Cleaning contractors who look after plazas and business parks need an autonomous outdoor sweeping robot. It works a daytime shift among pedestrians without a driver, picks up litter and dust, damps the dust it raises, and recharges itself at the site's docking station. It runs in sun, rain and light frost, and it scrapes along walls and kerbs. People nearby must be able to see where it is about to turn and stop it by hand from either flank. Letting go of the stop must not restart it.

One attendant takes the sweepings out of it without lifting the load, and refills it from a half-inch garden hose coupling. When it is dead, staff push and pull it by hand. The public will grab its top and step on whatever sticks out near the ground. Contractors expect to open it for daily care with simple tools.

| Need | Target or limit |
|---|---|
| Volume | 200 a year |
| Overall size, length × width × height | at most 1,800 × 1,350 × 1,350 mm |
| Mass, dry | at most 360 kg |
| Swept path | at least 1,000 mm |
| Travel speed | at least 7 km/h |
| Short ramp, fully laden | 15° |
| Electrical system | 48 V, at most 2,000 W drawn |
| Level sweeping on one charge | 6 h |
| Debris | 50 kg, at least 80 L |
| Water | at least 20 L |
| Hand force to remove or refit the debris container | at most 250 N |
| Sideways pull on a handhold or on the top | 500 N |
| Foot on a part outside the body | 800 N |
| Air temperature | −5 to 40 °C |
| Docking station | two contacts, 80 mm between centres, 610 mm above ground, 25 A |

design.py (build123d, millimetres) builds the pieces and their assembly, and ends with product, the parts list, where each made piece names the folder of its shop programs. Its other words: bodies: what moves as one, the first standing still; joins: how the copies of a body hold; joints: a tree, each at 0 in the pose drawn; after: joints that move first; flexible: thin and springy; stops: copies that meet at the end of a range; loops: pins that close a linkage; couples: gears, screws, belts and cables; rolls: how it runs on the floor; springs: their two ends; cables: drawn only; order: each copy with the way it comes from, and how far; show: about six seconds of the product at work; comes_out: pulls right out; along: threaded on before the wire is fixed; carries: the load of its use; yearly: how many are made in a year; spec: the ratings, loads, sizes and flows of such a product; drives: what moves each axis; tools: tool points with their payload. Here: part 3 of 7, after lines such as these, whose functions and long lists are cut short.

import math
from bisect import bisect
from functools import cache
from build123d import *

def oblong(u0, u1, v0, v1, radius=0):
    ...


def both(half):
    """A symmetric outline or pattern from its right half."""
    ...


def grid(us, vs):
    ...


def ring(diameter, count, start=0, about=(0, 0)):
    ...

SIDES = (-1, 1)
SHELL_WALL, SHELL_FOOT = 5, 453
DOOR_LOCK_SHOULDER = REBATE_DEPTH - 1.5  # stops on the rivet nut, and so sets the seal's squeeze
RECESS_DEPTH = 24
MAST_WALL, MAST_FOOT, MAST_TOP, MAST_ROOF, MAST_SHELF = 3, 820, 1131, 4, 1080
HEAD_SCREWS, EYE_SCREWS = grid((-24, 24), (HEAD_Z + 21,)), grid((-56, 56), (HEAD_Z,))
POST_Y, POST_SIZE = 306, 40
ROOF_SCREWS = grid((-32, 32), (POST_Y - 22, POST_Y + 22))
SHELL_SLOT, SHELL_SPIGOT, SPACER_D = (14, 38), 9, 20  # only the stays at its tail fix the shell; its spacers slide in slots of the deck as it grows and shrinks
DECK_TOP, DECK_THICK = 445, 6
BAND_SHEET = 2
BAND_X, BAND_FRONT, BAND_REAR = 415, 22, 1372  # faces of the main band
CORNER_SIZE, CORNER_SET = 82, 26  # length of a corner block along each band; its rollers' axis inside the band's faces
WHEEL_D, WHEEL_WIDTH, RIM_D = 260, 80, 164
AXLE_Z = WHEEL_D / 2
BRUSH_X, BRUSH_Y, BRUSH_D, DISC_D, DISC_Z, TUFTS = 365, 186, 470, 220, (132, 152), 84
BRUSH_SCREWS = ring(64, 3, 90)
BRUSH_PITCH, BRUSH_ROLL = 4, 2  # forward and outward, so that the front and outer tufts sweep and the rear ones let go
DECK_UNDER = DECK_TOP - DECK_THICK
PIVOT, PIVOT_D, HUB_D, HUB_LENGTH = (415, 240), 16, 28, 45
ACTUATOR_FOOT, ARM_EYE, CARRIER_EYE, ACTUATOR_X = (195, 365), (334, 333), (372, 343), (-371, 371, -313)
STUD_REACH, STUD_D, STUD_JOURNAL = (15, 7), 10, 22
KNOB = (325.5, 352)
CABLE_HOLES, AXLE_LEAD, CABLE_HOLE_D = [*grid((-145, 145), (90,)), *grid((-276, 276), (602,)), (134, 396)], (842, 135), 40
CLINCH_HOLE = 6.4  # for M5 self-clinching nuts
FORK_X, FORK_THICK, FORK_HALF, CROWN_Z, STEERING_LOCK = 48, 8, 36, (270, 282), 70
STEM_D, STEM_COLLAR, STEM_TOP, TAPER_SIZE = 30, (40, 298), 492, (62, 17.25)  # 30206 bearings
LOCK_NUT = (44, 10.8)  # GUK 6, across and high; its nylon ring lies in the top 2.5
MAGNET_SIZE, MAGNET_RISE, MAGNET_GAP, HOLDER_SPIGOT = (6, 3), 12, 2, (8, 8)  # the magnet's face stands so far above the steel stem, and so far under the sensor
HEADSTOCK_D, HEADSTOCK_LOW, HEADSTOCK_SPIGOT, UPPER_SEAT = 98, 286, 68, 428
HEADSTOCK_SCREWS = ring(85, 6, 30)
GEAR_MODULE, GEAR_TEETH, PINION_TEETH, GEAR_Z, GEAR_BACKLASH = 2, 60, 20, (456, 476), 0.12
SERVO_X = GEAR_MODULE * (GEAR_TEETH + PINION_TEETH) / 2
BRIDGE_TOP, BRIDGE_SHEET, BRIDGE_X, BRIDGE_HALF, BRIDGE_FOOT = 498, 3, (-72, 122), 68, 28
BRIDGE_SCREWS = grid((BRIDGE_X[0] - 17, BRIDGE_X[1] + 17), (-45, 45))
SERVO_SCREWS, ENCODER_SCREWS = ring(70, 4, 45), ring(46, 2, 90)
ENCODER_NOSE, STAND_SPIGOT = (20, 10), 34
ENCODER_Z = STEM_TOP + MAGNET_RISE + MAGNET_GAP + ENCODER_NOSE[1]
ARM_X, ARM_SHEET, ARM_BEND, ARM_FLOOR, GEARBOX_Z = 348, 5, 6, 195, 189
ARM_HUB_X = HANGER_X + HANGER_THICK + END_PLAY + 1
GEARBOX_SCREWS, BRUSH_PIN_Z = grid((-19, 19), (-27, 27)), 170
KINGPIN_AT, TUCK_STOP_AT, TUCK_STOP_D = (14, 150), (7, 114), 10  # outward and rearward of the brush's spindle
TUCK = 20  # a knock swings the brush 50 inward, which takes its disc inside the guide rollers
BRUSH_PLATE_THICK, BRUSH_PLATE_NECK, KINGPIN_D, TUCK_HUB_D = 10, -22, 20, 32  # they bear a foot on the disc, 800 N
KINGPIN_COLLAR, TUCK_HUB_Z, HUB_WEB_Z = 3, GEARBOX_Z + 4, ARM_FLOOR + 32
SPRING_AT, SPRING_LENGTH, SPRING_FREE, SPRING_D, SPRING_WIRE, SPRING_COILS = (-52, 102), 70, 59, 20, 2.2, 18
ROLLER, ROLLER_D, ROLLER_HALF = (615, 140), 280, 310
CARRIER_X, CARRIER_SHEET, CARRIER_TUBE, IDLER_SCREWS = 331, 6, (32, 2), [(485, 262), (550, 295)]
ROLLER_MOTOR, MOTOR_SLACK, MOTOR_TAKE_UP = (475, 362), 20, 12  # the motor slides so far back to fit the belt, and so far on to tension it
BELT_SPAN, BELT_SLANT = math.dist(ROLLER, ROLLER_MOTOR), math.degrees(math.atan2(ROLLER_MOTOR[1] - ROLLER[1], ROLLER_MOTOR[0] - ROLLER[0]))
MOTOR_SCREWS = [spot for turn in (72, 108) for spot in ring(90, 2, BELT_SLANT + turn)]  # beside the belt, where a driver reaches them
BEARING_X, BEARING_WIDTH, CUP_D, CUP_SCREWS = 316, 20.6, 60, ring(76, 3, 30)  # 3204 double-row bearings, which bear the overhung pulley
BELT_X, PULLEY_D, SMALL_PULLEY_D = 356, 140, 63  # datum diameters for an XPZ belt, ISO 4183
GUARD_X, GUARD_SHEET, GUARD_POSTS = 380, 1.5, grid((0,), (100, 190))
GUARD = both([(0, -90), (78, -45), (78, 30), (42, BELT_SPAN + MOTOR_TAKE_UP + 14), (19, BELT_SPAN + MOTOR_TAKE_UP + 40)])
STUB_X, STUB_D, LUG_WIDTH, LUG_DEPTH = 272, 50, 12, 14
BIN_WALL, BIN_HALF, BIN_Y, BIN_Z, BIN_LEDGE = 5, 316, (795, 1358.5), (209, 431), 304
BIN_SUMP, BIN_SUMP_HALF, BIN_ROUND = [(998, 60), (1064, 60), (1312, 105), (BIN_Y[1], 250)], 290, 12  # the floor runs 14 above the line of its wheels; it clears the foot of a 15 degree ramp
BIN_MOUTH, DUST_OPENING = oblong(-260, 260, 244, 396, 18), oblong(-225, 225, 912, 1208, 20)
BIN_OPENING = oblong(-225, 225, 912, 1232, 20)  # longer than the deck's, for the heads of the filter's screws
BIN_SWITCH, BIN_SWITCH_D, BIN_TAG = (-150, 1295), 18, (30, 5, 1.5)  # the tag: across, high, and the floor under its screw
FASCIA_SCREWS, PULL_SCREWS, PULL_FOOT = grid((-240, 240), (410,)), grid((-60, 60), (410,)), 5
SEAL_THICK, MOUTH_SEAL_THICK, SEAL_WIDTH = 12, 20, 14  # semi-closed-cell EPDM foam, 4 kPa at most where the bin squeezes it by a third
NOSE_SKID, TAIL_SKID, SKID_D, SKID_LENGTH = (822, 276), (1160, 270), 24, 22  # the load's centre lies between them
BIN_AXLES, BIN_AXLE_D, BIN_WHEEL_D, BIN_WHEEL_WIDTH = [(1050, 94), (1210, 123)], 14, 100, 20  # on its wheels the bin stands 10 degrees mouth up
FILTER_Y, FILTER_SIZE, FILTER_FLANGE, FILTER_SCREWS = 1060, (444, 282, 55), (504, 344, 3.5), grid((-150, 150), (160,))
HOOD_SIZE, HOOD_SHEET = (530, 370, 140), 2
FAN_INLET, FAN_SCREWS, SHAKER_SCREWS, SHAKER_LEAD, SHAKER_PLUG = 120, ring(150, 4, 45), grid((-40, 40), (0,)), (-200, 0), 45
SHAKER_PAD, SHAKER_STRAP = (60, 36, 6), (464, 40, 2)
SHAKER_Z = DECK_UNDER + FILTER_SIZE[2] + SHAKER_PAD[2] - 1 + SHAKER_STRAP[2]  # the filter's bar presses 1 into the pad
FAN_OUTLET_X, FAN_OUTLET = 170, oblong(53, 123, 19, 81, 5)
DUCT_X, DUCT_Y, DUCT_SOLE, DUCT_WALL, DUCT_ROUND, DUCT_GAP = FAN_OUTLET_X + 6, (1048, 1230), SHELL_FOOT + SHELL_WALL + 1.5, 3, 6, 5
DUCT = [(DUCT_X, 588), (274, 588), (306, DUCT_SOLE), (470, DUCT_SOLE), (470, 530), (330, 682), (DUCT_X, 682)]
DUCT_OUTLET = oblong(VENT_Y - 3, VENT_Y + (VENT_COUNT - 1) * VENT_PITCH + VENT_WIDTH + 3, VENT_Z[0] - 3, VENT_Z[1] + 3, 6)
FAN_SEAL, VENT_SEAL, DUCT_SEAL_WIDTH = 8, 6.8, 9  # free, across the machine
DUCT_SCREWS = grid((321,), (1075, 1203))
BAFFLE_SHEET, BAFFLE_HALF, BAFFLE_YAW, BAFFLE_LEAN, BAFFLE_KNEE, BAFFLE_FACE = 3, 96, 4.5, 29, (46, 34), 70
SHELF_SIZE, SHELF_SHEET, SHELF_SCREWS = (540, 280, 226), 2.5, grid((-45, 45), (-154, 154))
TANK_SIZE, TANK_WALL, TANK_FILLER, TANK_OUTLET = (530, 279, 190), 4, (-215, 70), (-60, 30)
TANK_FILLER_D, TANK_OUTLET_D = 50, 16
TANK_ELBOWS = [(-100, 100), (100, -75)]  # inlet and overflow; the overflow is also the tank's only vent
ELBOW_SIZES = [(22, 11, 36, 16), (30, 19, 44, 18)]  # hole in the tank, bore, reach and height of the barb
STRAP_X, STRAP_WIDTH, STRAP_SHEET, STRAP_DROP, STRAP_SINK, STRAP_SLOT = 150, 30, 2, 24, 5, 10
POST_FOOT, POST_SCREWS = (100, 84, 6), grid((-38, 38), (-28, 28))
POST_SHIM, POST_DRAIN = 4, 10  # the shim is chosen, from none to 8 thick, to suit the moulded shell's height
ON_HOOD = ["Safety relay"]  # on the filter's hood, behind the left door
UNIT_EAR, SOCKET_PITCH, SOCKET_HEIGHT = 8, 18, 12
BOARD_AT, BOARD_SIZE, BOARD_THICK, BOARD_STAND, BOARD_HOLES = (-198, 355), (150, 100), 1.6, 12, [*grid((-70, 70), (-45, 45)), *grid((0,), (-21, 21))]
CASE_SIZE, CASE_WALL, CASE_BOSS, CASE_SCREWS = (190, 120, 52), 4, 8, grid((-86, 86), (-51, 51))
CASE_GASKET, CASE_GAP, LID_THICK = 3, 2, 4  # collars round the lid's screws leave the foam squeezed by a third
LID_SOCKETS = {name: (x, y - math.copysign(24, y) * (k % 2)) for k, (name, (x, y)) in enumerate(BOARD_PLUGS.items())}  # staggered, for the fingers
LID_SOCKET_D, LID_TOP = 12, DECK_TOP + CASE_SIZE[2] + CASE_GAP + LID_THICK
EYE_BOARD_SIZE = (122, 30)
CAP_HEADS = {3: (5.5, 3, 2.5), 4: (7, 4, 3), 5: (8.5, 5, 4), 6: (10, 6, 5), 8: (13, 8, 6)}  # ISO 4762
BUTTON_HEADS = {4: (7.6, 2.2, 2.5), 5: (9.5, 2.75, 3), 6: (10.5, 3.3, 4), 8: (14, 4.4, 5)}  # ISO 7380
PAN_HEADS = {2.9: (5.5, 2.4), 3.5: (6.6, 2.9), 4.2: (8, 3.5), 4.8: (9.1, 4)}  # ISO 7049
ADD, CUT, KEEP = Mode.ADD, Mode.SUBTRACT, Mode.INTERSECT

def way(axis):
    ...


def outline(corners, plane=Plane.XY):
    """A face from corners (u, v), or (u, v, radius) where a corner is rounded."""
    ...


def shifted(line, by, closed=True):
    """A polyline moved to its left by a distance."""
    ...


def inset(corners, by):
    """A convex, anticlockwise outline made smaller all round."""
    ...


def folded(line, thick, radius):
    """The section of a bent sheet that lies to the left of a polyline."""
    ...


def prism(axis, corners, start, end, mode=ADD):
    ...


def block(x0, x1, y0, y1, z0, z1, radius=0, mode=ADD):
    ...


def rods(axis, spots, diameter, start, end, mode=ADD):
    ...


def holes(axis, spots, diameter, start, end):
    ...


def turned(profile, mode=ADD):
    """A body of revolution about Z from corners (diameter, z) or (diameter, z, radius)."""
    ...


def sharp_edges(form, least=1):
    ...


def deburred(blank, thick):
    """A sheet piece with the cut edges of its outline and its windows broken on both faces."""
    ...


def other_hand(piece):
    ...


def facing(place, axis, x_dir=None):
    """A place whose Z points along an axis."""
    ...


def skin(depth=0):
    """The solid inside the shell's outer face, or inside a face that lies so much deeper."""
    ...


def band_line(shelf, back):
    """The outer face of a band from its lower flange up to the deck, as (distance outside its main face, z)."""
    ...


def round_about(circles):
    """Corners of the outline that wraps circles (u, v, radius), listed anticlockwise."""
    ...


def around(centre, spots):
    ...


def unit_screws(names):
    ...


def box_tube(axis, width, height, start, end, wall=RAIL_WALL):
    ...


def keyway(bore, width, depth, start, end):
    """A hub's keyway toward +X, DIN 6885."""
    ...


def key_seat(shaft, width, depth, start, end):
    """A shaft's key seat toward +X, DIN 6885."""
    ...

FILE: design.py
def make_fork_leg():
    with BuildPart() as leg:
        prism("X", both([(19, AXLE_Z - 20, 18), (FORK_HALF, CROWN_Z[0])]), 0, FORK_THICK)
        holes("X", [(0, AXLE_Z)], 10.5, 0, FORK_THICK)
    return leg.part


STEM = [(0, CROWN_Z[0] + 2), (26, CROWN_Z[0] + 2), (28, CROWN_Z[0] + 3), (28, CROWN_Z[1]), (STEM_COLLAR[0], CROWN_Z[1]), (STEM_COLLAR[0], STEM_COLLAR[1] - 1.5), (STEM_COLLAR[0] - 1.5, STEM_COLLAR[1]), (STEM_D, STEM_COLLAR[1]),
        (STEM_D, 470), (27.5, 470), (27.5, 474), (STEM_D, 474), (STEM_D, STEM_TOP - 1.5), (STEM_D - 3, STEM_TOP), (HOLDER_SPIGOT[0], STEM_TOP), (HOLDER_SPIGOT[0], STEM_TOP - HOLDER_SPIGOT[1] - 1), (0, STEM_TOP - HOLDER_SPIGOT[1] - 1)]
STEM_KEY, STEM_THREAD = (446, 468), (474, STEM_TOP)  # M30 x 1.5 for a GUK 6 lock nut


def make_stem():
    with BuildPart() as stem:
        turned(STEM)
        key_seat(STEM_D, 8, 4, *STEM_KEY)
    return stem.part


MAGNET_SEAT = (MAGNET_SIZE[0] + 0.1, MAGNET_RISE - MAGNET_SIZE[1])
MAGNET_HOLDER = [(0, -HOLDER_SPIGOT[1]), (HOLDER_SPIGOT[0] - 1, -HOLDER_SPIGOT[1]), (HOLDER_SPIGOT[0] - 0.05, 0.5 - HOLDER_SPIGOT[1]), (HOLDER_SPIGOT[0] - 0.05, 0), (13, 0), (13, MAGNET_RISE - 0.5), (12, MAGNET_RISE),
                 (MAGNET_SEAT[0], MAGNET_RISE), MAGNET_SEAT, (0, MAGNET_SEAT[1])]
STAND_BORE, STAND_HEIGHT = ENCODER_NOSE[0] + 0.1, ENCODER_Z - BRIDGE_TOP
ENCODER_STAND = [(STAND_BORE + 1, -2.5), (STAND_SPIGOT - 1.2, -2.5), (STAND_SPIGOT - 0.2, -2), (STAND_SPIGOT - 0.2, 0), (58, 0), (58, STAND_HEIGHT - 0.5), (57, STAND_HEIGHT), (STAND_BORE + 1, STAND_HEIGHT), (STAND_BORE, STAND_HEIGHT - 0.5), (STAND_BORE, -2)]


def make_magnet_holder():
    """Aluminium; it keeps the magnet 9 clear of the steel, which would short its field."""
    return plain_turned(MAGNET_HOLDER)


def make_encoder_stand():
    with BuildPart() as stand:
        turned(ENCODER_STAND)
        holes("Z", ENCODER_SCREWS, 3.4, 0, STAND_HEIGHT)
    return stand.part


TAPER_SEAT = TAPER_SIZE[0] - 0.04  # 62 P7
LOWER_SEAT = STEM_COLLAR[1] + TAPER_SIZE[1]
STEM_SLEEVE = (35, 31, UPPER_SEAT - LOWER_SEAT + 2.5)
HEADSTOCK = [(TAPER_SIZE[0] + 2, HEADSTOCK_LOW), (HEADSTOCK_D - 2, HEADSTOCK_LOW), (HEADSTOCK_D, HEADSTOCK_LOW + 1), (HEADSTOCK_D, DECK_UNDER), (HEADSTOCK_SPIGOT, DECK_UNDER), (HEADSTOCK_SPIGOT, DECK_TOP - 1), (HEADSTOCK_SPIGOT - 1, DECK_TOP - 0.5),
             (TAPER_SIZE[0] + 1, DECK_TOP - 0.5), (TAPER_SEAT, DECK_TOP - 1), (TAPER_SEAT, UPPER_SEAT), (54, UPPER_SEAT), (54, LOWER_SEAT), (TAPER_SEAT, LOWER_SEAT), (TAPER_SEAT, HEADSTOCK_LOW + 1)]


def make_headstock():
    with BuildPart() as headstock:
        turned(HEADSTOCK)
        holes("Z", HEADSTOCK_SCREWS, 6, DECK_UNDER - 14, DECK_UNDER)
        holes("Z", HEADSTOCK_SCREWS, 5, DECK_UNDER - 18, DECK_UNDER)
    return headstock.part


def involute(teeth):
    """The face of a spur gear with a 20 degree pressure angle and a tooth on +X."""
    pitch = GEAR_MODULE * teeth / 2
    base, root, tip = pitch * math.cos(math.radians(20)), pitch - 1.25 * GEAR_MODULE, pitch + GEAR_MODULE

    def half_tooth(radius):
        roll = math.acos(min(base / radius, 1))
        return (math.pi * GEAR_MODULE / 2 - GEAR_BACKLASH) / (2 * pitch) + math.tan(math.radians(20)) - math.radians(20) - math.tan(roll) + roll

    def spot(radius, angle):
        return Vector(radius * math.cos(angle), radius * math.sin(angle))

    radii, edges = [max(base, root) + (tip - max(base, root)) * k / 4 for k in range(5)], []
    for angle in (math.tau * k / teeth for k in range(teeth)):
        up, down = ([spot(r, angle + side * half_tooth(r)) for r in radii] for side in SIDES)
        foot, after = spot(root, angle + half_tooth(root)), spot(root, angle + math.tau / teeth - half_tooth(root))
        edges += [Edge.make_spline(up), Edge.make_three_point_arc(up[-1], spot(tip, angle), down[-1]), Edge.make_spline(down[::-1]), Edge.make_three_point_arc(foot, spot(root, angle + math.pi / teeth), after)]
        if base > root:
            edges += [Edge.make_line(down[0], foot), Edge.make_line(spot(root, angle - half_tooth(root)), up[0])]
    return Face(Wire(edges))


def gear_blank(teeth, bore, hub, hub_end):
    """A gear's section, with its hub reaching below or above the teeth."""
    (low, high), tip = GEAR_Z, GEAR_MODULE * (teeth + 2)
    start, end = min(low, hub_end), max(high, hub_end)
    return [(bore + 1, start), *([(hub, start), (hub, low)] if start < low else []), (tip, low), (tip, high), *([(hub, high), (hub, end)] if end > high else []), (bore + 1, end), (bore, end - 0.5), (bore, start + 0.5)]


STEERING_GEAR = gear_blank(GEAR_TEETH, STEM_D, 42, UPPER_SEAT + TAPER_SIZE[1])
STEERING_PINION, PINION_SCREW_Z = gear_blank(PINION_TEETH, 14, 32, GEAR_Z[1] + 12), GEAR_Z[1] + 6


def make_steering_gear():
    with BuildPart() as gear:
        extrude(involute(GEAR_TEETH), STEM_TOP + 10, way("Z"))
        turned(STEERING_GEAR, KEEP)
        keyway(STEM_D, 8, 3.3, DECK_TOP, STEM_TOP)
    return gear.part


def make_steering_pinion():
    with BuildPart() as pinion:
        extrude(involute(PINION_TEETH), STEM_TOP + 10, way("Z"))
        turned(STEERING_PINION, KEEP)
        keyway(14, 5, 2.3, DECK_TOP, STEM_TOP + 10)
        holes("X", [(0, PINION_SCREW_Z)], 5, 8, 17)
    return pinion.part


def hat(left, right, top, foot):
    """The inner line of a hat section that stands on z = 0, from its right foot over the top."""
    return [(right + foot, 0), (right, 0), (right, top), (left, top), (left, 0), (left - foot, 0)]


def make_servo_bridge():
    """A box over both gears; the play of its screws sets the backlash."""
    high, t = BRIDGE_TOP - DECK_TOP, BRIDGE_SHEET
    apron = [(BRIDGE_HALF - 8, high), (BRIDGE_HALF, high), (BRIDGE_HALF, 1)]
    with BuildPart() as bridge:
        prism("Y", folded(hat(*BRIDGE_X, high - t, BRIDGE_FOOT)[::-1], t, t), 8 - BRIDGE_HALF, BRIDGE_HALF - 8)
        for side in SIDES:
            prism("X", folded([(side * y, z) for y, z in apron][::-side], t, t), BRIDGE_X[0] + 5, BRIDGE_X[1] - 5)
        holes("Z", BRIDGE_SCREWS, 5.8, 0, t)
        for spots, diameter in (([(SERVO_X, 0)], 50.3), (around((SERVO_X, 0), SERVO_SCREWS), 5.5), ([(0, 0)], STAND_SPIGOT), (ENCODER_SCREWS, 3)):
            holes("Z", spots, diameter, high - t, high)
    return bridge.part


def end_tapped(length, diameter, depth):
    """A tapped hole in each end of a shaft that lies about z = 0."""
    for side in SIDES:
        holes("Z", [(0, 0)], diameter, side * length / 2, side * (length / 2 - depth))
        holes("Z", [(0, 0)], diameter - {6: 1, 10: 1.5}[diameter], side * length / 2, side * (length / 2 - depth - 5))


AXLE_LENGTH, AXLE_SHOULDER = 2 * FORK_X - 0.6, WHEEL_WIDTH / 2 - 20
AXLE_HALF = [(26, AXLE_SHOULDER), (20, AXLE_SHOULDER), (20, AXLE_LENGTH / 2 - 1), (18, AXLE_LENGTH / 2), (0, AXLE_LENGTH / 2)]
FRONT_AXLE_SHAFT = [*((d, -z) for d, z in reversed(AXLE_HALF)), *AXLE_HALF]


def make_front_axle():
    with BuildPart() as axle:
        turned(FRONT_AXLE_SHAFT)
        end_tapped(AXLE_LENGTH, 10, 20)
    return axle.part


def sleeve(outside, bore, length, lead_in=0.5):
    inside = [(bore + 2 * lead_in, length), (bore, length - lead_in), (bore, lead_in), (bore + 2 * lead_in, 0)] if lead_in else [(bore, length), (bore, 0)]
    return [(outside - 1, 0), (outside, 0.5), (outside, length - 0.5), (outside - 1, length), *inside]


AXLE_SPACER, HANDLE_POST = sleeve(27, 20.25, FORK_X - AXLE_SHOULDER - 14), sleeve(18, 6.6, RECESS_DEPTH, 0)
SPACER_HEAD = SHELL_FOOT - DECK_TOP - 1.5
SPACER_LENGTH = SPACER_HEAD + DECK_THICK + 0.3
SHELL_SPACER = [(SPACER_D - 1, 0), (SPACER_D, 0.5), (SPACER_D, SPACER_HEAD), (SHELL_SPIGOT, SPACER_HEAD), (SHELL_SPIGOT, SPACER_LENGTH - 0.3), (SHELL_SPIGOT - 0.6, SPACER_LENGTH), (6.2, SPACER_LENGTH), (6.2, 0)]
PIVOT_HUB, TUCK_HUB = sleeve(HUB_D - 0.2, PIVOT_D + 2, HUB_LENGTH), sleeve(TUCK_HUB_D - 0.2, KINGPIN_D + 2, HUB_LENGTH)


def plain_turned(profile):
    with BuildPart() as piece:
        turned(profile)
    return piece.part


def make_stem_sleeve():
    """Between the inner rings, so that the stem's nut is drawn up tight."""
    outside, bore, length = STEM_SLEEVE
    return plain_turned(oblong(bore, outside, 0, length))


def make_axle_spacer():
    return plain_turned(AXLE_SPACER)


def make_shell_spacer():
    return plain_turned(SHELL_SPACER)


def make_handle_post():
    return plain_turned(HANDLE_POST)


def make_pivot_hub():
    return plain_turned(PIVOT_HUB)


def make_tuck_hub():
    return plain_turned(TUCK_HUB)


# ---------------------------------------------------------------- side brush arms
SHAFT_LENGTH, SHAFT_LEAD_IN = 2 * (ARM_HUB_X + HUB_LENGTH + 1), 1


def make_cross_shaft():
    """Drawn bar, h9, on which all three arms swing."""
    with BuildPart() as shaft:
        rods("Z", [(0, 0)], PIVOT_D, -SHAFT_LENGTH / 2, SHAFT_LENGTH / 2)
        chamfer(shaft.edges().filter_by(GeomType.CIRCLE), SHAFT_LEAD_IN)
        end_tapped(SHAFT_LENGTH, 6, 18)
    return shaft.part

@cache
def make_brush_arm_right():
    """Y runs from the brush's spindle, along the pitched floor; the fold is opened by the brush's roll."""
    (y, z), (eye_y, eye_z) = (tuple(Vector(at[0] - BRUSH_Y, at[1]).rotate(Axis.Z, -BRUSH_PITCH))[:2] for at in (PIVOT, ARM_EYE))
    (hook_x, hook_y), roll = SPRING_AT, math.radians(BRUSH_ROLL)
    front, rear, edge = hook_y + 10, KINGPIN_AT[1] + 24, KINGPIN_AT[0] + 22
    heel, toe = ((x, ARM_FLOOR / math.cos(roll) + (BRUSH_X - x) * math.tan(roll)) for x in (ARM_X, ARM_X + 13))
    root = heel[1] + 13
    cheek = [(front, root), (rear, root), (rear, root + 5, 2), (y - 28, root + 5, 8), (y - 13, z - 23, 12), (y + 23, z - 23, 20), (y + 23, z + 10, 22), (eye_y, eye_z + 26, 14), (front, root + 30, 10)]
    floor = [(hook_x - 9, hook_y - 18, 4), (edge, hook_y - 18, 8), (edge, rear, 8), (-12, rear), (-12, front), (-7, front, 3), (-7, hook_y, 3), (hook_x - 9, hook_y, 2)]
    with BuildPart() as arm:
        prism("Y", folded([(ARM_X, root), heel, toe], ARM_SHEET, ARM_BEND), front, rear)
        prism("X", cheek, ARM_X, ARM_X + ARM_SHEET)
        with BuildSketch(Plane(Pos(BRUSH_X) * Rot(Y=BRUSH_ROLL)).offset(ARM_FLOOR)):
            add(outline(floor))
            for spot, diameter in ((KINGPIN_AT, TUCK_HUB_D), (TUCK_STOP_AT, TUCK_STOP_D + 0.3), ((hook_x, hook_y - 7), 5)):
                with Locations(spot):
                    Circle(diameter / 2, mode=CUT)
        extrude(amount=ARM_SHEET)
        holes("X", [(y, z)], HUB_D, ARM_X, ARM_X + ARM_SHEET)
        holes("X", [(eye_y, eye_z)], STUD_D + 0.3, ARM_X, ARM_X + ARM_SHEET)
    return arm.part


def make_brush_arm_left():
    return other_hand(make_brush_arm_right())


def make_hub_web():
    """Ties the top of the kingpin's hub to the arm's cheek, and so closes a box with the arm's floor."""
    roll, half = math.radians(BRUSH_ROLL), TUCK_HUB_D / 2 + 5
    cheek = (ARM_X + ARM_SHEET - BRUSH_X - HUB_WEB_Z * math.sin(roll)) / math.cos(roll) - KINGPIN_AT[0]
    with BuildPart() as web:
        prism("Z", [(cheek, -half), (half, -half, half - 1), (half, half, half - 1), (cheek, half)], 0, ARM_SHEET)
        holes("Z", [(0, 0)], TUCK_HUB_D, 0, ARM_SHEET)
    return web.part


def make_brush_plate():
    """Carries the gear motor and swings on the kingpin; the ends of its slot meet the stop. It is turned over for the left side."""
    (hook_x, hook_y), pin = SPRING_AT, Vector(*KINGPIN_AT)
    lug, (rest, tucked) = hook_y + SPRING_LENGTH, (pin + (Vector(*TUCK_STOP_AT) - pin).rotate(Axis.Z, angle) for angle in (0, TUCK))
    shape = [(-33, -40, 8), (33, -40, 8), (33, pin.Y + 20, 14), (-20, lug + 16, 10), (hook_x - 9, lug + 16, 4), (hook_x - 9, lug, 2), (BRUSH_PLATE_NECK, lug, 10), (BRUSH_PLATE_NECK, 70, 20), (-33, 45, 20)]
    slot = oblong(-TUCK_STOP_D / 2, (tucked - rest).length + TUCK_STOP_D / 2, -TUCK_STOP_D / 2 - 1, TUCK_STOP_D / 2 + 0.5, TUCK_STOP_D / 2 - 0.5)
    with BuildPart() as plate:
        prism("Z", shape, 0, BRUSH_PLATE_THICK)
        extrude(outline(slot, Plane(rest, tucked - rest, way("Z"))), BRUSH_PLATE_THICK, way("Z"), mode=CUT)
        for spots, diameter in (([(0, 0)], 38), (GEARBOX_SCREWS, 6.6), ([KINGPIN_AT], KINGPIN_D + 0.3), ([(hook_x, lug + 7)], 5)):
            holes("Z", spots, diameter, 0, BRUSH_PLATE_THICK)
    return plate.part


KINGPIN_TOP = KINGPIN_COLLAR + HUB_LENGTH + 2.4
KINGPIN = [(0, 2 - BRUSH_PLATE_THICK), (KINGPIN_D - 1, 2 - BRUSH_PLATE_THICK), (KINGPIN_D, 2.5 - BRUSH_PLATE_THICK), (KINGPIN_D, 0), (KINGPIN_D + 8, 0), (KINGPIN_D + 8, KINGPIN_COLLAR), (KINGPIN_D, KINGPIN_COLLAR),
           (KINGPIN_D, KINGPIN_TOP - 1), (KINGPIN_D - 2, KINGPIN_TOP), (0, KINGPIN_TOP)]
TUCK_STOP_LENGTH = ARM_FLOOR - GEARBOX_Z + BRUSH_PLATE_THICK + ARM_SHEET + 2


def make_kingpin():
    with BuildPart() as kingpin:
        turned(KINGPIN)
        holes("Z", [(0, 0)], 6, KINGPIN_TOP - 17, KINGPIN_TOP)
        holes("Z", [(0, 0)], 5, KINGPIN_TOP - 21, KINGPIN_TOP)
    return kingpin.part


def make_tuck_stop():
    with BuildPart() as stop:
        rods("Z", [(0, 0)], TUCK_STOP_D, 0, TUCK_STOP_LENGTH)
    return stop.part


def make_tuck_spring():
    """Pulls the brush out again; it is hooked into the holes of arm and plate, and drawn only as far as their lugs."""
    return plain_turned(oblong(SPRING_D - 2 * SPRING_WIRE, SPRING_D, 0, SPRING_LENGTH))


BRUSH_HUB = [(17, DISC_Z[1] - 6), (24.8, DISC_Z[1] - 6), (25.8, DISC_Z[1] - 5.5), (25.8, DISC_Z[1]), (82, DISC_Z[1]), (82, DISC_Z[1] + 5), (80, DISC_Z[1] + 6), (32, DISC_Z[1] + 6), (32, 179), (30, 180), (17, 180), (16, 179.5), (16, DISC_Z[1] - 5.5)]


def make_brush_hub():
    with BuildPart() as hub:
        turned(BRUSH_HUB)
        holes("Z", BRUSH_SCREWS, 6.6, DISC_Z[1], DISC_Z[1] + 6)
        holes("X", [(0, BRUSH_PIN_Z)], 6, -17, 17)
    return hub.part


# ---------------------------------------------------------------- roller carrier
def cup_seat():
    holes("X", [ROLLER], CUP_D + 0.3, 0, CARRIER_SHEET)
    holes("X", around(ROLLER, CUP_SCREWS), 6, 0, CARRIER_SHEET)


def make_drive_arm():
    """The motor slides in slots to tension the belt; the two screws of each side share one."""
    middle, far = (ring(2 * by, 1, BELT_SLANT, ROLLER_MOTOR)[0] for by in ((MOTOR_TAKE_UP - MOTOR_SLACK) / 2, MOTOR_TAKE_UP))
    travel, first, second = MOTOR_SLACK + MOTOR_TAKE_UP, Vector(*MOTOR_SCREWS[0]), Vector(*MOTOR_SCREWS[2])
    with BuildPart() as arm:
        prism("X", round_about([(*PIVOT, 26), (*ROLLER, 50), (*far, 55)]), 0, CARRIER_SHEET)
        holes("X", [PIVOT], HUB_D, 0, CARRIER_SHEET)
        cup_seat()
        with BuildSketch(Plane.YZ):
            with Locations(middle):
                SlotCenterToCenter(travel, 50.4, BELT_SLANT)
                with Locations(*((first + second) * side / 2 for side in SIDES)):
                    SlotCenterToCenter(travel + (second - first).length, 6.6, BELT_SLANT)
        extrude(amount=CARRIER_SHEET, mode=CUT)
    return arm.part


def make_lift_lever():
    with BuildPart() as lever:
        prism("X", round_about([(*PIVOT, 26), (*IDLER_SCREWS[1], 14), (*CARRIER_EYE, 16)]), 0, CARRIER_SHEET)
        for spots, diameter in (([PIVOT], HUB_D), ([CARRIER_EYE], STUD_D + 0.3), (IDLER_SCREWS, 6)):
            holes("X", spots, diameter, 0, CARRIER_SHEET)
    return lever.part


def make_idler_arm():
    """Comes off the lever, with its hub, to change the roller; the play of its two screws sets the stripe parallel."""
    with BuildPart() as arm:
        prism("X", round_about([(*IDLER_SCREWS[0], 14), (*ROLLER, 50), (*IDLER_SCREWS[1], 14)]), 0, CARRIER_SHEET)
        holes("X", IDLER_SCREWS, 6.6, 0, CARRIER_SHEET)
        cup_seat()
    return arm.part


def make_guard_post():
    length = GUARD_X - ARM_FACE
    with BuildPart() as post:
        rods("Z", [(0, 0)], 14, 0, length)
        holes("Z", [(0, 0)], 6, length - 12, length)
        holes("Z", [(0, 0)], 5, length - 16, length)
    return post.part


def make_belt_guard():
    """A tray whose Y runs from the roller to the motor; its rim is shorter over the motor's screws."""
    t, floor = GUARD_SHEET, shifted(GUARD, 2 * GUARD_SHEET)
    with BuildPart() as guard:
        prism("Z", floor, 0, t)
        for a, b in zip(map(Vector, floor), map(Vector, floor[1:] + floor[:1])):
            run, deep = (b - a).normalized(), GUARD_X - ARM_FACE - (4 if max(a.Y, b.Y) > BELT_SPAN else 1)
            rim = folded([(2 * t, -deep), (2 * t, t), (-1, t)], t, t)
            extrude(outline(rim, Plane(a + run * t, (run.Y, -run.X, 0), -run)), (b - a).length - 2 * t, run)
        holes("Z", GUARD_POSTS, 6.6, 0, t)
    return guard.part


def make_carrier_tube():
    with BuildPart() as tube:
        rods("X", [(0, 0)], CARRIER_TUBE[0], -CARRIER_X, CARRIER_X)
        holes("X", [(0, 0)], CARRIER_TUBE[0] - 2 * CARRIER_TUBE[1], -CARRIER_X, CARRIER_X)
    return tube.part


ARM_FACE, CLIP_X = CARRIER_X + CARRIER_SHEET, BEARING_X + BEARING_WIDTH
CUP_FACE = ARM_FACE + 6
BEARING_CUP = [(41, BEARING_X - 4), (CUP_D - 2, BEARING_X - 4), (CUP_D, BEARING_X - 3), (CUP_D, ARM_FACE), (90, ARM_FACE), (90, CUP_FACE - 1), (88, CUP_FACE), (49, CUP_FACE), (47, CUP_FACE - 1),
               (47, CLIP_X + 1.85), (49.5, CLIP_X + 1.85), (49.5, CLIP_X), (47, CLIP_X), (47, BEARING_X), (41, BEARING_X)]  # groove for a DIN 472 circlip


def make_bearing_cup():
    with BuildPart() as cup:
        turned(BEARING_CUP)
        holes("Z", CUP_SCREWS, 6.6, ARM_FACE, CUP_FACE)
    return cup.part


def stub_profile(shoulder, end):
    return [(0, STUB_X), (STUB_D - 4.4, STUB_X), (STUB_D - 0.4, STUB_X + 2), (STUB_D - 0.4, ROLLER_HALF - 4), (27, ROLLER_HALF - 4), (27, shoulder), (20, shoulder), (20, end - 0.5), (19, end), (0, end)]


PULLEY_END = BELT_X + 10
DRIVE_STUB, IDLER_STUB, STUB_KEY = stub_profile(BEARING_X, PULLEY_END - 0.5), stub_profile(BEARING_X + CARRIER_SHEET, CLIP_X + CARRIER_SHEET - 0.5), (PULLEY_END - 25, PULLEY_END - 3)


def stub(profile):
    """A roller hub; its slot takes the two lugs of the roller's insert."""
    end = profile[-1][1]
    turned(profile)
    block(-STUB_D, STUB_D, -LUG_WIDTH / 2, LUG_WIDTH / 2, STUB_X, STUB_X + LUG_DEPTH, mode=CUT)
    holes("Z", [(0, 0)], 8, end - 18, end)
    holes("Z", [(0, 0)], 6.8, end - 23, end)


def make_drive_stub():
    with BuildPart() as hub:
        stub(DRIVE_STUB)
        key_seat(20, 6, 3.5, *STUB_KEY)
    return hub.part


def make_idler_stub():
    with BuildPart() as hub:
        stub(IDLER_STUB)
    return hub.part


def v_groove(datum):
    """Rim and SPZ groove of ISO 4183: 8.5 wide at the datum and 9 deep under it; 34 degrees up to a datum of 80, else 38."""
    top, bed, slope = datum + 4, datum - 18, math.tan(math.radians(17 if datum <= 80 else 19))
    wide, narrow = 4.25 + 2 * slope, 4.25 - 9 * slope
    return [(top, BELT_X - 8), (top, BELT_X - wide), (bed, BELT_X - narrow), (bed, BELT_X + narrow), (top, BELT_X + wide), (top, BELT_X + 8)]


ROLLER_PULLEY = [(21, CLIP_X), (28, CLIP_X), (28, CLIP_X + 8), (40, CLIP_X + 8), (40, BELT_X - 8), *v_groove(PULLEY_D), (40, BELT_X + 8), (40, PULLEY_END), (21, PULLEY_END), (20, PULLEY_END - 0.5), (20, CLIP_X + 0.5)]
MOTOR_PULLEY = [(20, BELT_X - 16), (36, BELT_X - 16), (36, BELT_X - 8), *v_groove(SMALL_PULLEY_D), (36, BELT_X + 8), (36, PULLEY_END), (20, PULLEY_END), (19, PULLEY_END - 0.5), (19, BELT_X - 15.5)]


def make_roller_pulley():
    with BuildPart() as pulley:
        turned(ROLLER_PULLEY)
        keyway(20, 6, 2.8, CLIP_X, PULLEY_END)
    return pulley.part


def make_motor_pulley():
    with BuildPart() as pulley:
        turned(MOTOR_PULLEY)
        keyway(19, 6, 2.8, BELT_X - 16, PULLEY_END)
    return pulley.part


# ---------------------------------------------------------------- bin, filter hood, tank, mast post
def bin_form(depth=0):
    """The bin's outside, or what lies so much deeper; below its ledges it leaves room for rails, skids and wheels."""
    (front, back), (low, top), step, half = BIN_Y, BIN_Z, BIN_SUMP[0][0], BIN_SUMP_HALF - depth
    with BuildPart() as form:
        prism("X", inset([(front, low), (step, low), *BIN_SUMP, (back, top), (front, top)], depth), -half, half)
        block(depth - BIN_HALF, BIN_HALF - depth, front + depth, back - depth, BIN_LEDGE + depth, top - depth)
        hollows = [(0, step + depth, low + depth), *((side * half, (front + back) / 2, BIN_LEDGE + depth) for side in SIDES)]
        fillet([form.edges().sort_by_distance(spot)[0] for spot in hollows], 6 + depth)
        fillet(sharp_edges(form), BIN_ROUND - depth)
    return form.part


def make_bin():
    with BuildPart() as hopper:
        add(bin_form())
        add(bin_form(BIN_WALL), mode=CUT)
        prism("Y", BIN_MOUTH, BIN_Y[0], BIN_Y[0] + BIN_WALL, CUT)
        prism("Z", BIN_OPENING, BIN_Z[1] - BIN_WALL, BIN_Z[1], CUT)
        holes("Z", [BIN_SWITCH], 3.4, BIN_Z[1] - BIN_WALL, BIN_Z[1])
        holes("Y", FASCIA_SCREWS + PULL_SCREWS, 9, BIN_Y[1] - BIN_WALL, BIN_Y[1])
        holes("X", [NOSE_SKID], 9, -BIN_HALF, BIN_HALF)
        holes("X", [TAIL_SKID, *BIN_AXLES], BIN_AXLE_D + 0.25, -BIN_HALF, BIN_HALF)
    return hopper.part


BIN_SKID = sleeve(SKID_D, 6.6, SKID_LENGTH, 0)


def make_bin_skid():
    return plain_turned(BIN_SKID)


def make_bin_axle():
    """Lies in both walls, and carries two wheels or two skids."""
    with BuildPart() as axle:
        rods("Z", [(0, 0)], BIN_AXLE_D, -BIN_SUMP_HALF, BIN_SUMP_HALF)
        end_tapped(2 * BIN_SUMP_HALF, 6, 18)
    return axle.part


def make_bin_wheel():
    half = BIN_WHEEL_WIDTH / 2
    side = [(10.2, half), (24, half), (28, 4), (BIN_WHEEL_D - 20, 4), (BIN_WHEEL_D - 16, half), (BIN_WHEEL_D, half, 4)]
    return plain_turned([*((c[0], -c[1], *c[2:]) for c in side), *side[::-1]])


def seal_frame(opening, thick=SEAL_THICK, width=SEAL_WIDTH):
    with BuildPart() as seal:
        prism("Z", inset(opening, -width), 0, thick)
        prism("Z", opening, 0, thick, CUT)
    return seal.part


def make_mouth_seal():
    return seal_frame(inset(BIN_MOUTH, -2), MOUTH_SEAL_THICK)


def make_bin_seal():
    """Round the filter's flange, between deck and bin."""
    wide, long, _ = FILTER_FLANGE
    return seal_frame(oblong(-wide / 2 - 4, wide / 2 + 4, -long / 2 - 4, long / 2 + 4, 12))


def bin_fascia_blank():
    """The rear band, which comes out with the bin."""
    line = [(BAND_REAR + u, z) for u, z in band_line(0, 26)[1:]]
    with BuildPart() as fascia:
        prism("X", folded(line, BAND_SHEET, BAND_SHEET), CORNER_SIZE + 1 - BAND_X, BAND_X - CORNER_SIZE - 1)
        holes("Y", [*FASCIA_SCREWS, *PULL_SCREWS, *both([KNOB])], 6.6, BAND_REAR - 20, BAND_REAR)
    return fascia.part


def make_bin_fascia():
    return deburred(bin_fascia_blank(), BAND_SHEET)


def make_filter_hood():
    """Seam-welded to its two ends and to the deck, so that the fan draws only through the filter."""
    (wide, long, high), t = HOOD_SIZE, HOOD_SHEET
    with BuildPart() as hood:
        prism("Y", folded([(wide / 2, 0), (wide / 2, high), (-wide / 2, high), (-wide / 2, 0)], t, t), -long / 2 - 4, long / 2 + 4)
        for spots, diameter in (([(0, 0)], FAN_INLET), (FAN_SCREWS, 5.5), ([SHAKER_LEAD], 12), (around((0, -FILTER_Y), unit_screws(ON_HOOD)), CLINCH_HOLE)):
            holes("Z", spots, diameter, high - t, high)
    return hood.part


def make_hood_end():
    (wide, _, high), t = HOOD_SIZE, HOOD_SHEET
    with BuildPart() as end:
        prism("Z", both([(wide / 2 - t, 0), (wide / 2 - t, high - t, t)]), 0, t)
    return end.part


def make_shaker_strap():
    """Spans the filter inside the hood, and holds the shaker's pad on the filter's bar."""
    span, wide, t = SHAKER_STRAP
    high = SHAKER_Z - DECK_TOP
    with BuildPart() as strap:
        prism("Y", folded([(span / 2, 0), (span / 2, high), (-span / 2, high), (-span / 2, 0)], t, t), -wide / 2, wide / 2)
        holes("Z", SHAKER_SCREWS, 5.5, high - t, high)
    return strap.part


def make_shaker_pad():
    return slab(*SHAKER_PAD, 3)


def duct_inlet():
    return [(FILTER_Y + y, DECK_TOP + HOOD_SIZE[2] + z, radius) for y, z, radius in FAN_OUTLET]


def duct_form(depth=0):
    """The duct's outside, or what lies so much deeper; its far end follows the shell's wall."""
    room = Pos(-DUCT_GAP) * skin(SHELL_WALL + depth)
    with BuildPart() as form:
        prism("Y", shifted(DUCT, depth), DUCT_Y[0] + depth, DUCT_Y[1] - depth)
        knee = form.edges().sort_by_distance((DUCT[1][0], sum(DUCT_Y) / 2, DUCT[1][1]))[0]
        fillet(knee, DUCT_ROUND + depth)
        fillet(sharp_edges(form), DUCT_ROUND - depth)
        add(room, mode=KEEP)
    return form.part


def make_exhaust_duct():
    """Leads the fan's air out past the electrics. It stands on the shell's foot, and comes off with the shell."""
    outer, inner = duct_form(), duct_form(DUCT_WALL)
    with BuildPart() as duct:
        add(outer)
        add(inner, mode=CUT)
        prism("X", duct_inlet(), DUCT_X, DUCT_X + DUCT_WALL, CUT)
        prism("X", DUCT_OUTLET, 340, 470, CUT)
        holes("Z", DUCT_SCREWS, 9, DUCT_SOLE, DUCT_SOLE + DUCT_WALL)
    return duct.part


def make_fan_seal():
    return seal_frame(FAN_OUTLET, FAN_SEAL, DUCT_SEAL_WIDTH)


def make_vent_seal():
    """Its lip springs out behind the edge of the duct's outlet, and its cushion lies on the shell round the vents."""
    cushion, front, back, lip = (Pos(by - DUCT_GAP) * skin(SHELL_WALL + depth) for by, depth in ((VENT_SEAL, 0), (0, 0), (0.3, DUCT_WALL), (-2, DUCT_WALL)))
    with BuildPart() as groove:
        prism("X", inset(DUCT_OUTLET, -DUCT_SEAL_WIDTH), 340, 470)
        prism("X", DUCT_OUTLET, 340, 470, CUT)
        add(front, mode=KEEP)
        add(back, mode=CUT)
    with BuildPart() as seal:
        prism("X", inset(DUCT_OUTLET, 2 - DUCT_SEAL_WIDTH), 340, 470)
        prism("X", inset(DUCT_OUTLET, 2), 340, 470, CUT)
        add(cushion, mode=KEEP)
        add(lip, mode=CUT)
        add(groove.part, mode=CUT)
    return seal.part


def baffle_face(up=BAFFLE_FACE / 2):
    return Pos(BAFFLE_KNEE[0], 0, BAFFLE_KNEE[1]) * Rot(Y=BAFFLE_LEAN) * Pos(Z=up) * facing((0, 0, 0), RIGHT)


def make_vent_baffle():
    """Closes the left vents, which lead no air, from behind. It stands on the shell's foot as the duct does."""
    top = baffle_face(BAFFLE_FACE).position
    with BuildPart() as baffle:
        prism("Y", folded([(-20, 0), (18, 0), BAFFLE_KNEE, (top.X, top.Z)], BAFFLE_SHEET, BAFFLE_SHEET + 1), -BAFFLE_HALF, BAFFLE_HALF)
        holes("Z", ring(math.dist(*DUCT_SCREWS), 2, 90 + BAFFLE_YAW), 9, 0, BAFFLE_SHEET)
    return baffle.part


def make_baffle_seal():
    frame = oblong(-BAFFLE_HALF, BAFFLE_HALF, 2 - BAFFLE_FACE / 2, BAFFLE_FACE / 2 - 2, 12)
    with BuildPart() as seal:
        prism("Z", frame, 0, SEAL_THICK)
        prism("Z", inset(frame, 10), 0, SEAL_THICK, CUT)
    return seal.part


def make_tank_shelf():
    (wide, long, high), t = SHELF_SIZE, SHELF_SHEET
    with BuildPart() as shelf:
        prism("X", folded(hat(t - long / 2, long / 2 - t, high - t, 26)[::-1], t, t), -wide / 2, wide / 2)
        for side in SIDES:
            for x in SIDES:
                prism("Z", oblong(*sorted((x * 100, x * wide / 2)), *sorted((side * (long / 2 - 10), side * long))), 0, 8, CUT)
        holes("Z", SHELF_SCREWS, 5.5, 0, t)
        holes("Y", grid((-STRAP_X, STRAP_X), (high - STRAP_DROP,)), CLINCH_HOLE, -long, long)
    return shelf.part


def tank_form(depth=0):
    wide, long, high = TANK_SIZE
    with BuildPart() as form:
        block(depth - wide / 2, wide / 2 - depth, depth - long / 2, long / 2 - depth, depth, high - depth)
        fillet(form.edges(), 18 - depth)
        for side in SIDES:
            groove = [(side * STRAP_X + x, z) for x, z in both([(STRAP_WIDTH / 2 + 0.3, high - STRAP_SINK), (STRAP_WIDTH / 2 + 0.3 + 2 * STRAP_SINK, high + STRAP_SINK)])]
            prism("Y", inset(groove, -depth), -long, long, CUT)
    return form.part


def make_tank():
    with BuildPart() as tank:
        add(tank_form())
        add(tank_form(TANK_WALL), mode=CUT)
        holes("Z", [TANK_FILLER], TANK_FILLER_D, TANK_SIZE[2] - TANK_WALL, TANK_SIZE[2])
        for spot, (diameter, *_) in zip(TANK_ELBOWS, ELBOW_SIZES):
            holes("Z", [spot], diameter, TANK_SIZE[2] - TANK_WALL, TANK_SIZE[2])
        holes("X", [TANK_OUTLET], TANK_OUTLET_D, -TANK_SIZE[0] / 2, TANK_WALL - TANK_SIZE[0] / 2)
    return tank.part


def make_tank_strap():
    """Pressed down on the tank before its screws are tightened in their slots."""
    half, high = SHELF_SIZE[1] / 2, TANK_SIZE[2] - STRAP_SINK
    with BuildPart() as strap:
        prism("X", folded([(-half, -STRAP_DROP - 12), (-half, high), (half, high), (half, -STRAP_DROP - 12)], STRAP_SHEET, STRAP_SHEET), -STRAP_WIDTH / 2, STRAP_WIDTH / 2)
        prism("Y", oblong(-2.75, 2.75, -STRAP_DROP - STRAP_SLOT / 2, -STRAP_DROP + STRAP_SLOT / 2, 2.75), -half - 5, half + 5, CUT)
    return strap.part


POST_Z = (DECK_TOP + POST_SHIM + POST_FOOT[2], MAST_TOP - MAST_ROOF - POST_FOOT[2])
POST_LEAD_Z = 540


def make_mast_post():
    with BuildPart() as post:
        box_tube("Z", POST_SIZE, POST_SIZE, *POST_Z)
        holes("Y", [(0, POST_LEAD_Z)], 18, 0, POST_SIZE)
    return post.part


def post_plate(thick):
    """The hole in its middle drains the post through the deck."""
    wide, long, _ = POST_FOOT
    with BuildPart() as plate:
        block(-wide / 2, wide / 2, -long / 2, long / 2, 0, thick, 6)
        holes("Z", POST_SCREWS, 6.6, 0, thick)
        holes("Z", [(0, 0)], POST_DRAIN, 0, thick)
    return plate.part


def make_post_foot():
    return post_plate(POST_FOOT[2])


def make_post_shim():
    return post_plate(POST_SHIM)


def make_post_cap():
    with BuildPart() as cap:
        block(-42, 42, POST_Y - 32, POST_Y + 32, 0, POST_FOOT[2], 6)
        holes("Z", ROOF_SCREWS, 5, 0, POST_FOOT[2])
        holes("Z", [(0, POST_Y)], 20, 0, POST_FOOT[2])
    return cap.part


# ---------------------------------------------------------------- circuit boards
def bare_board(size, spots, diameter):
    with BuildPart() as board:
        block(-size[0] / 2, size[0] / 2, -size[1] / 2, size[1] / 2, 0, BOARD_THICK)
        holes("Z", spots, diameter, 0, BOARD_THICK)
    return board.part


def make_body_board():
    return bare_board(BOARD_SIZE, BOARD_HOLES, 3.2)


def make_eye_board():
    return bare_board(EYE_BOARD_SIZE, [(x, 0) for x, _ in EYE_SCREWS], 3.2)


def case_outline():
    long, wide, _ = CASE_SIZE
    return oblong(-long / 2, long / 2, -wide / 2, wide / 2, 8)


def case_room():
    """The inside of the board's case, between the posts in its corners."""
    (x, y), (post_x, post_y) = (size / 2 - CASE_WALL for size in CASE_SIZE[:2]), (at - 8 for at in CASE_SCREWS[-1])
    return both([(post_x, -y, 2), (post_x, -post_y, 7), (x, -post_y, 2), (x, post_y, 2), (post_x, post_y, 7), (post_x, y, 2)])


def make_board_case():
    """All its tapped holes are blind."""
    high = CASE_SIZE[2]
    with BuildPart() as case:
        prism("Z", case_outline(), 0, high)
        prism("Z", case_room(), CASE_WALL - 1, high, CUT)
        rods("Z", BOARD_HOLES, 8, 0, CASE_BOSS)
        rods("Z", CASE_SCREWS, 8, high, high + CASE_GAP)
        holes("Z", BOARD_HOLES, 3, CASE_BOSS - 6, CASE_BOSS)
        holes("Z", CASE_SCREWS, 5, 0, 14)
        holes("Z", CASE_SCREWS, 5, high + CASE_GAP - 14, high + CASE_GAP)
    return case.part


def make_case_gasket():
    with BuildPart() as gasket:
        prism("Z", case_outline(), 0, CASE_GASKET)
        prism("Z", case_room(), 0, CASE_GASKET, CUT)
        holes("Z", CASE_SCREWS, 8, 0, CASE_GASKET)
    return gasket.part


def make_case_lid():
    with BuildPart() as lid:
        prism("Z", case_outline(), 0, LID_THICK)
        holes("Z", CASE_SCREWS, 5.5, 0, LID_THICK)
        holes("Z", LID_SOCKETS.values(), LID_SOCKET_D, 0, LID_THICK)
    return lid.part


def make_lid_socket():
    """A keyed M12 socket, IEC 61076-2-101, that seals under its hexagon; its pigtail plugs into the board."""
    with BuildPart() as socket:
        turned([*shank(LID_SOCKET_D, 7), (LID_SOCKET_D, SOCKET_HEIGHT), (0, SOCKET_HEIGHT)])
        prism("Z", hexagon(15), 0, 4)
    return socket.part


# ---------------------------------------------------------------- standard parts
def hexagon(flats):
    return ring(flats / math.cos(math.pi / 6), 6)


def shank(d, length):
    return [(0, -length), (d * 0.8, -length), (d, d * 0.1 - length), (d, 0)]


@cache
def cap_screw(d, length):
    head, high, key = CAP_HEADS[d]
    with BuildPart() as screw:
        turned([*shank(d, length), (head, 0), (head, high * 0.9), (head * 0.9, high), (0, high)])
        prism("Z", hexagon(key), high * 0.45, high, CUT)
    return screw.part


@cache
def button_screw(d, length):
    head, high, key = BUTTON_HEADS[d]
    with BuildPart() as screw:
        turned([*shank(d, length), (head, 0), (head, high * 0.2), (head * 0.82, high * 0.62), (head * 0.48, high), (0, high)])
        prism("Z", hexagon(key), high * 0.4, high, CUT)
    return screw.part


@cache
def hex_bolt(length):
    """ISO 4017 M10."""
    with BuildPart() as bolt:
        turned([*shank(10, length), (0, 0)])
        prism("Z", hexagon(16), 0, 6.4)
    return bolt.part


def tapping_screw(d, length):
    head, high = PAN_HEADS[d]
    with BuildPart() as screw:
        turned([(0, -length), (d * 0.2, -length), (d, d * 0.8 - length), (d, 0), (head, 0), (head, high * 0.58), (head * 0.66, high), (0, high)])
        for u, v in ((head * 0.26, d * 0.08), (d * 0.08, head * 0.26)):
            block(-u, u, -v, v, high * 0.46, high, mode=CUT)
    return screw.part


def set_screw(d, length):
    with BuildPart() as screw:
        turned([*shank(d, length), (0, 0)])
        prism("Z", hexagon(d / 2), -3, 0, CUT)
    return screw.part


def washer(bore, outside, thick):
    return plain_turned([(bore, 0), (outside, 0), (outside, thick), (bore, thick)])


def pin(d, length):
    return plain_turned([(0, 0), (d * 0.8, 0), (d, d * 0.1), (d, length - d * 0.1), (d * 0.8, length), (0, length)])


def parallel_key(shaft, width, high, depth, span):
    """DIN 6885 A, lying in its seat toward +X."""
    with BuildPart() as key:
        prism("X", oblong(-width / 2, width / 2, *span, width / 2), shaft / 2 - depth, shaft / 2 - depth + high)
    return key.part


def e_clip(groove=8, outside=16, thick=1):
    """DIN 6799."""
    with BuildPart() as clip:
        turned(oblong(groove, outside, 0, thick))
        block(0, outside / 2, -0.41 * groove, 0.41 * groove, 0, thick, mode=CUT)
    return clip.part


def clevis_pin():
    return plain_turned([(0, -36), (5, -36), (5.95, -35.5), (5.95, -33.1), (5, -33.1), (5, -32.3), (5.95, -32.3), (5.95, 0), (9, 0), (9, 2), (0, 2)])


def bore_circlip():
    with BuildPart() as clip:
        turned([(41.5, 0), (49.5, 0), (49.5, 1.75), (41.5, 1.75)])
        block(0, 30, -4, 4, 0, 1.75, mode=CUT)
    return clip.part


def rivet_nut():
    return plain_turned([(6, -16.5), (8.9, -16.5), (8.9, 0), (13, 0), (13, 1.5), (6.4, 1.5), (6.4, -10), (6, -10)])


def clinch_nut():
    return plain_turned([(5, -0.9), (CLINCH_HOLE, -0.9), (CLINCH_HOLE, 0), (8.7, 0), (8.7, 2), (5, 2)])


def nylon_nut():
    """ISO 10511 M4."""
    with BuildPart() as nut:
        prism("Z", hexagon(7), 0, 3.2)
        turned([(0, 3.2), (6.6, 3.2), (6.6, 4.5), (5.6, 5), (0, 5)])
        holes("Z", [(0, 0)], 4, 0, 5)
    return nut.part


def standoff():
    with BuildPart() as post:
        prism("Z", hexagon(5.5), 0, BOARD_STAND)
        rods("Z", [(0, 0)], 3, -5, 0)
        holes("Z", [(0, 0)], 3, BOARD_STAND - 8, BOARD_STAND)
    return post.part


def flanged_bush(d=PIVOT_D):
    bore = [(d + 1, 1), (d + 0.08, 0.5), (d + 0.08, -15.5), (d + 0.6, -16)]
    return plain_turned([(d + 1.2, -16), (d + 2, -15.2), (d + 2, 0), (d + 8, 0), (d + 8, 1), *bore])


def taper_outer():
    return plain_turned([(49, 0), (TAPER_SIZE[0], 0), (TAPER_SIZE[0], 14), (56, 14)])


def taper_inner():
    return plain_turned([(STEM_D, 1.25), (49.4, 1.25), (55.8, 14), (44, 15), (44, TAPER_SIZE[1]), (STEM_D, TAPER_SIZE[1])])


def lock_nut():
    wide, high = LOCK_NUT
    with BuildPart() as nut:
        turned([(STEM_D, 0), (wide - 4, 0), (wide, 1), (wide, 6.6), (wide - 6, 6.6), (wide - 6, high, 1.5), (STEM_D, high)])
        with PolarLocations(wide / 2, 4):
            Box(5, 5, 2 * high, mode=CUT)
    return nut.part


def shaft_seal():
    return plain_turned([(STEM_COLLAR[0] + 4, 0), (TAPER_SIZE[0], 0), (TAPER_SIZE[0], 7), (58, 7), (58, 2), (48, 2), (46, 6), (STEM_COLLAR[0], 5)])

def ball_outer(wide=14):
    """The outer ring of a 6204, or of the wider 3204, with its seals."""
    return plain_turned([(28.8, 0), (47, 0), (47, wide), (28.8, wide), (28.8, wide - 2.9), (41.6, wide - 2.9), (41.6, 2.9), (28.8, 2.9)])


def ball_inner(wide=14):
    """Its inner ring with the balls."""
    return plain_turned([(20, 0), (28.6, 0), (28.6, 3), (41.4, 3), (41.4, wide - 3), (28.6, wide - 3), (28.6, wide), (20, wide)])


def grommet(hole=CABLE_HOLE_D, sheet=DECK_THICK):
    return plain_turned([(hole - 5, -sheet - 3), (hole - 1, -sheet - 3), (hole + 2, -sheet), (hole, -sheet), (hole, 0), (hole + 5, 0), (hole + 5, 2), (hole - 5, 2)])


def sealing_grommet():
    """Its membrane closes on a 3 mm lead."""
    return plain_turned([(11, -MAST_ROOF - 3), (15, -MAST_ROOF - 3), (18, -MAST_ROOF), (16, -MAST_ROOF), (16, 0), (22, 0), (20, 1.5), (3, 1.5), (3, -1), (11, -1)])


def knob_screw(length, diameter, high):
    with BuildPart() as knob:
        turned([*shank(6, length), (diameter * 0.5, 0), (diameter * 0.5, high * 0.3), (diameter, high * 0.4), (diameter, high, 1.5), (0, high)])
        with PolarLocations(diameter / 2 + 1.5, 6):
            Cylinder(diameter / 7, 3 * high, mode=CUT)
    return knob.part


def make_door_lock():
    """Its smooth, tapered head gives fingers no hold."""
    with BuildPart() as lock:
        turned([*shank(6, 28), (22, 0), (22, 1), (18, 6, 0.5), (15, 6), (15, 1.5), (0, 1.5)])
        rods("Z", [(0, 0)], 10, -DOOR_LOCK_SHOULDER, 0)
        prism("Z", [(*corner, 1) for corner in ring(12, 3, 90)], 1.5, 6)  # for a DIN 22417 key
    return lock.part


def ring_screw(length):
    """Its D-ring folds flat round the head."""
    with BuildPart() as screw:
        turned([*shank(6, length), (20, 0), (20, 1.5), (13, 1.5), (13, 4, 0.5), (0, 4)])
        with Locations((0, 0, 2.6)):
            Torus(8.3, 1.3, major_angle=200, align=None)
    return screw.part


def make_bin_pull():
    reach = PULL_SCREWS[1][0]
    with BuildPart() as pull:
        prism("Y", folded([(reach + 10, 0), (reach + 10, 42), (-reach - 10, 42), (-reach - 10, 0)], 10, 6), -10, 10)
        for side in SIDES:
            block(side * reach - 10, side * reach + 10, -10, 10, 0, 26)
        holes("Z", grid((-reach, reach), (0,)), 6.6, 0, PULL_FOOT)
        holes("Z", grid((-reach, reach), (0,)), 11, PULL_FOOT, 42)
    return pull.part
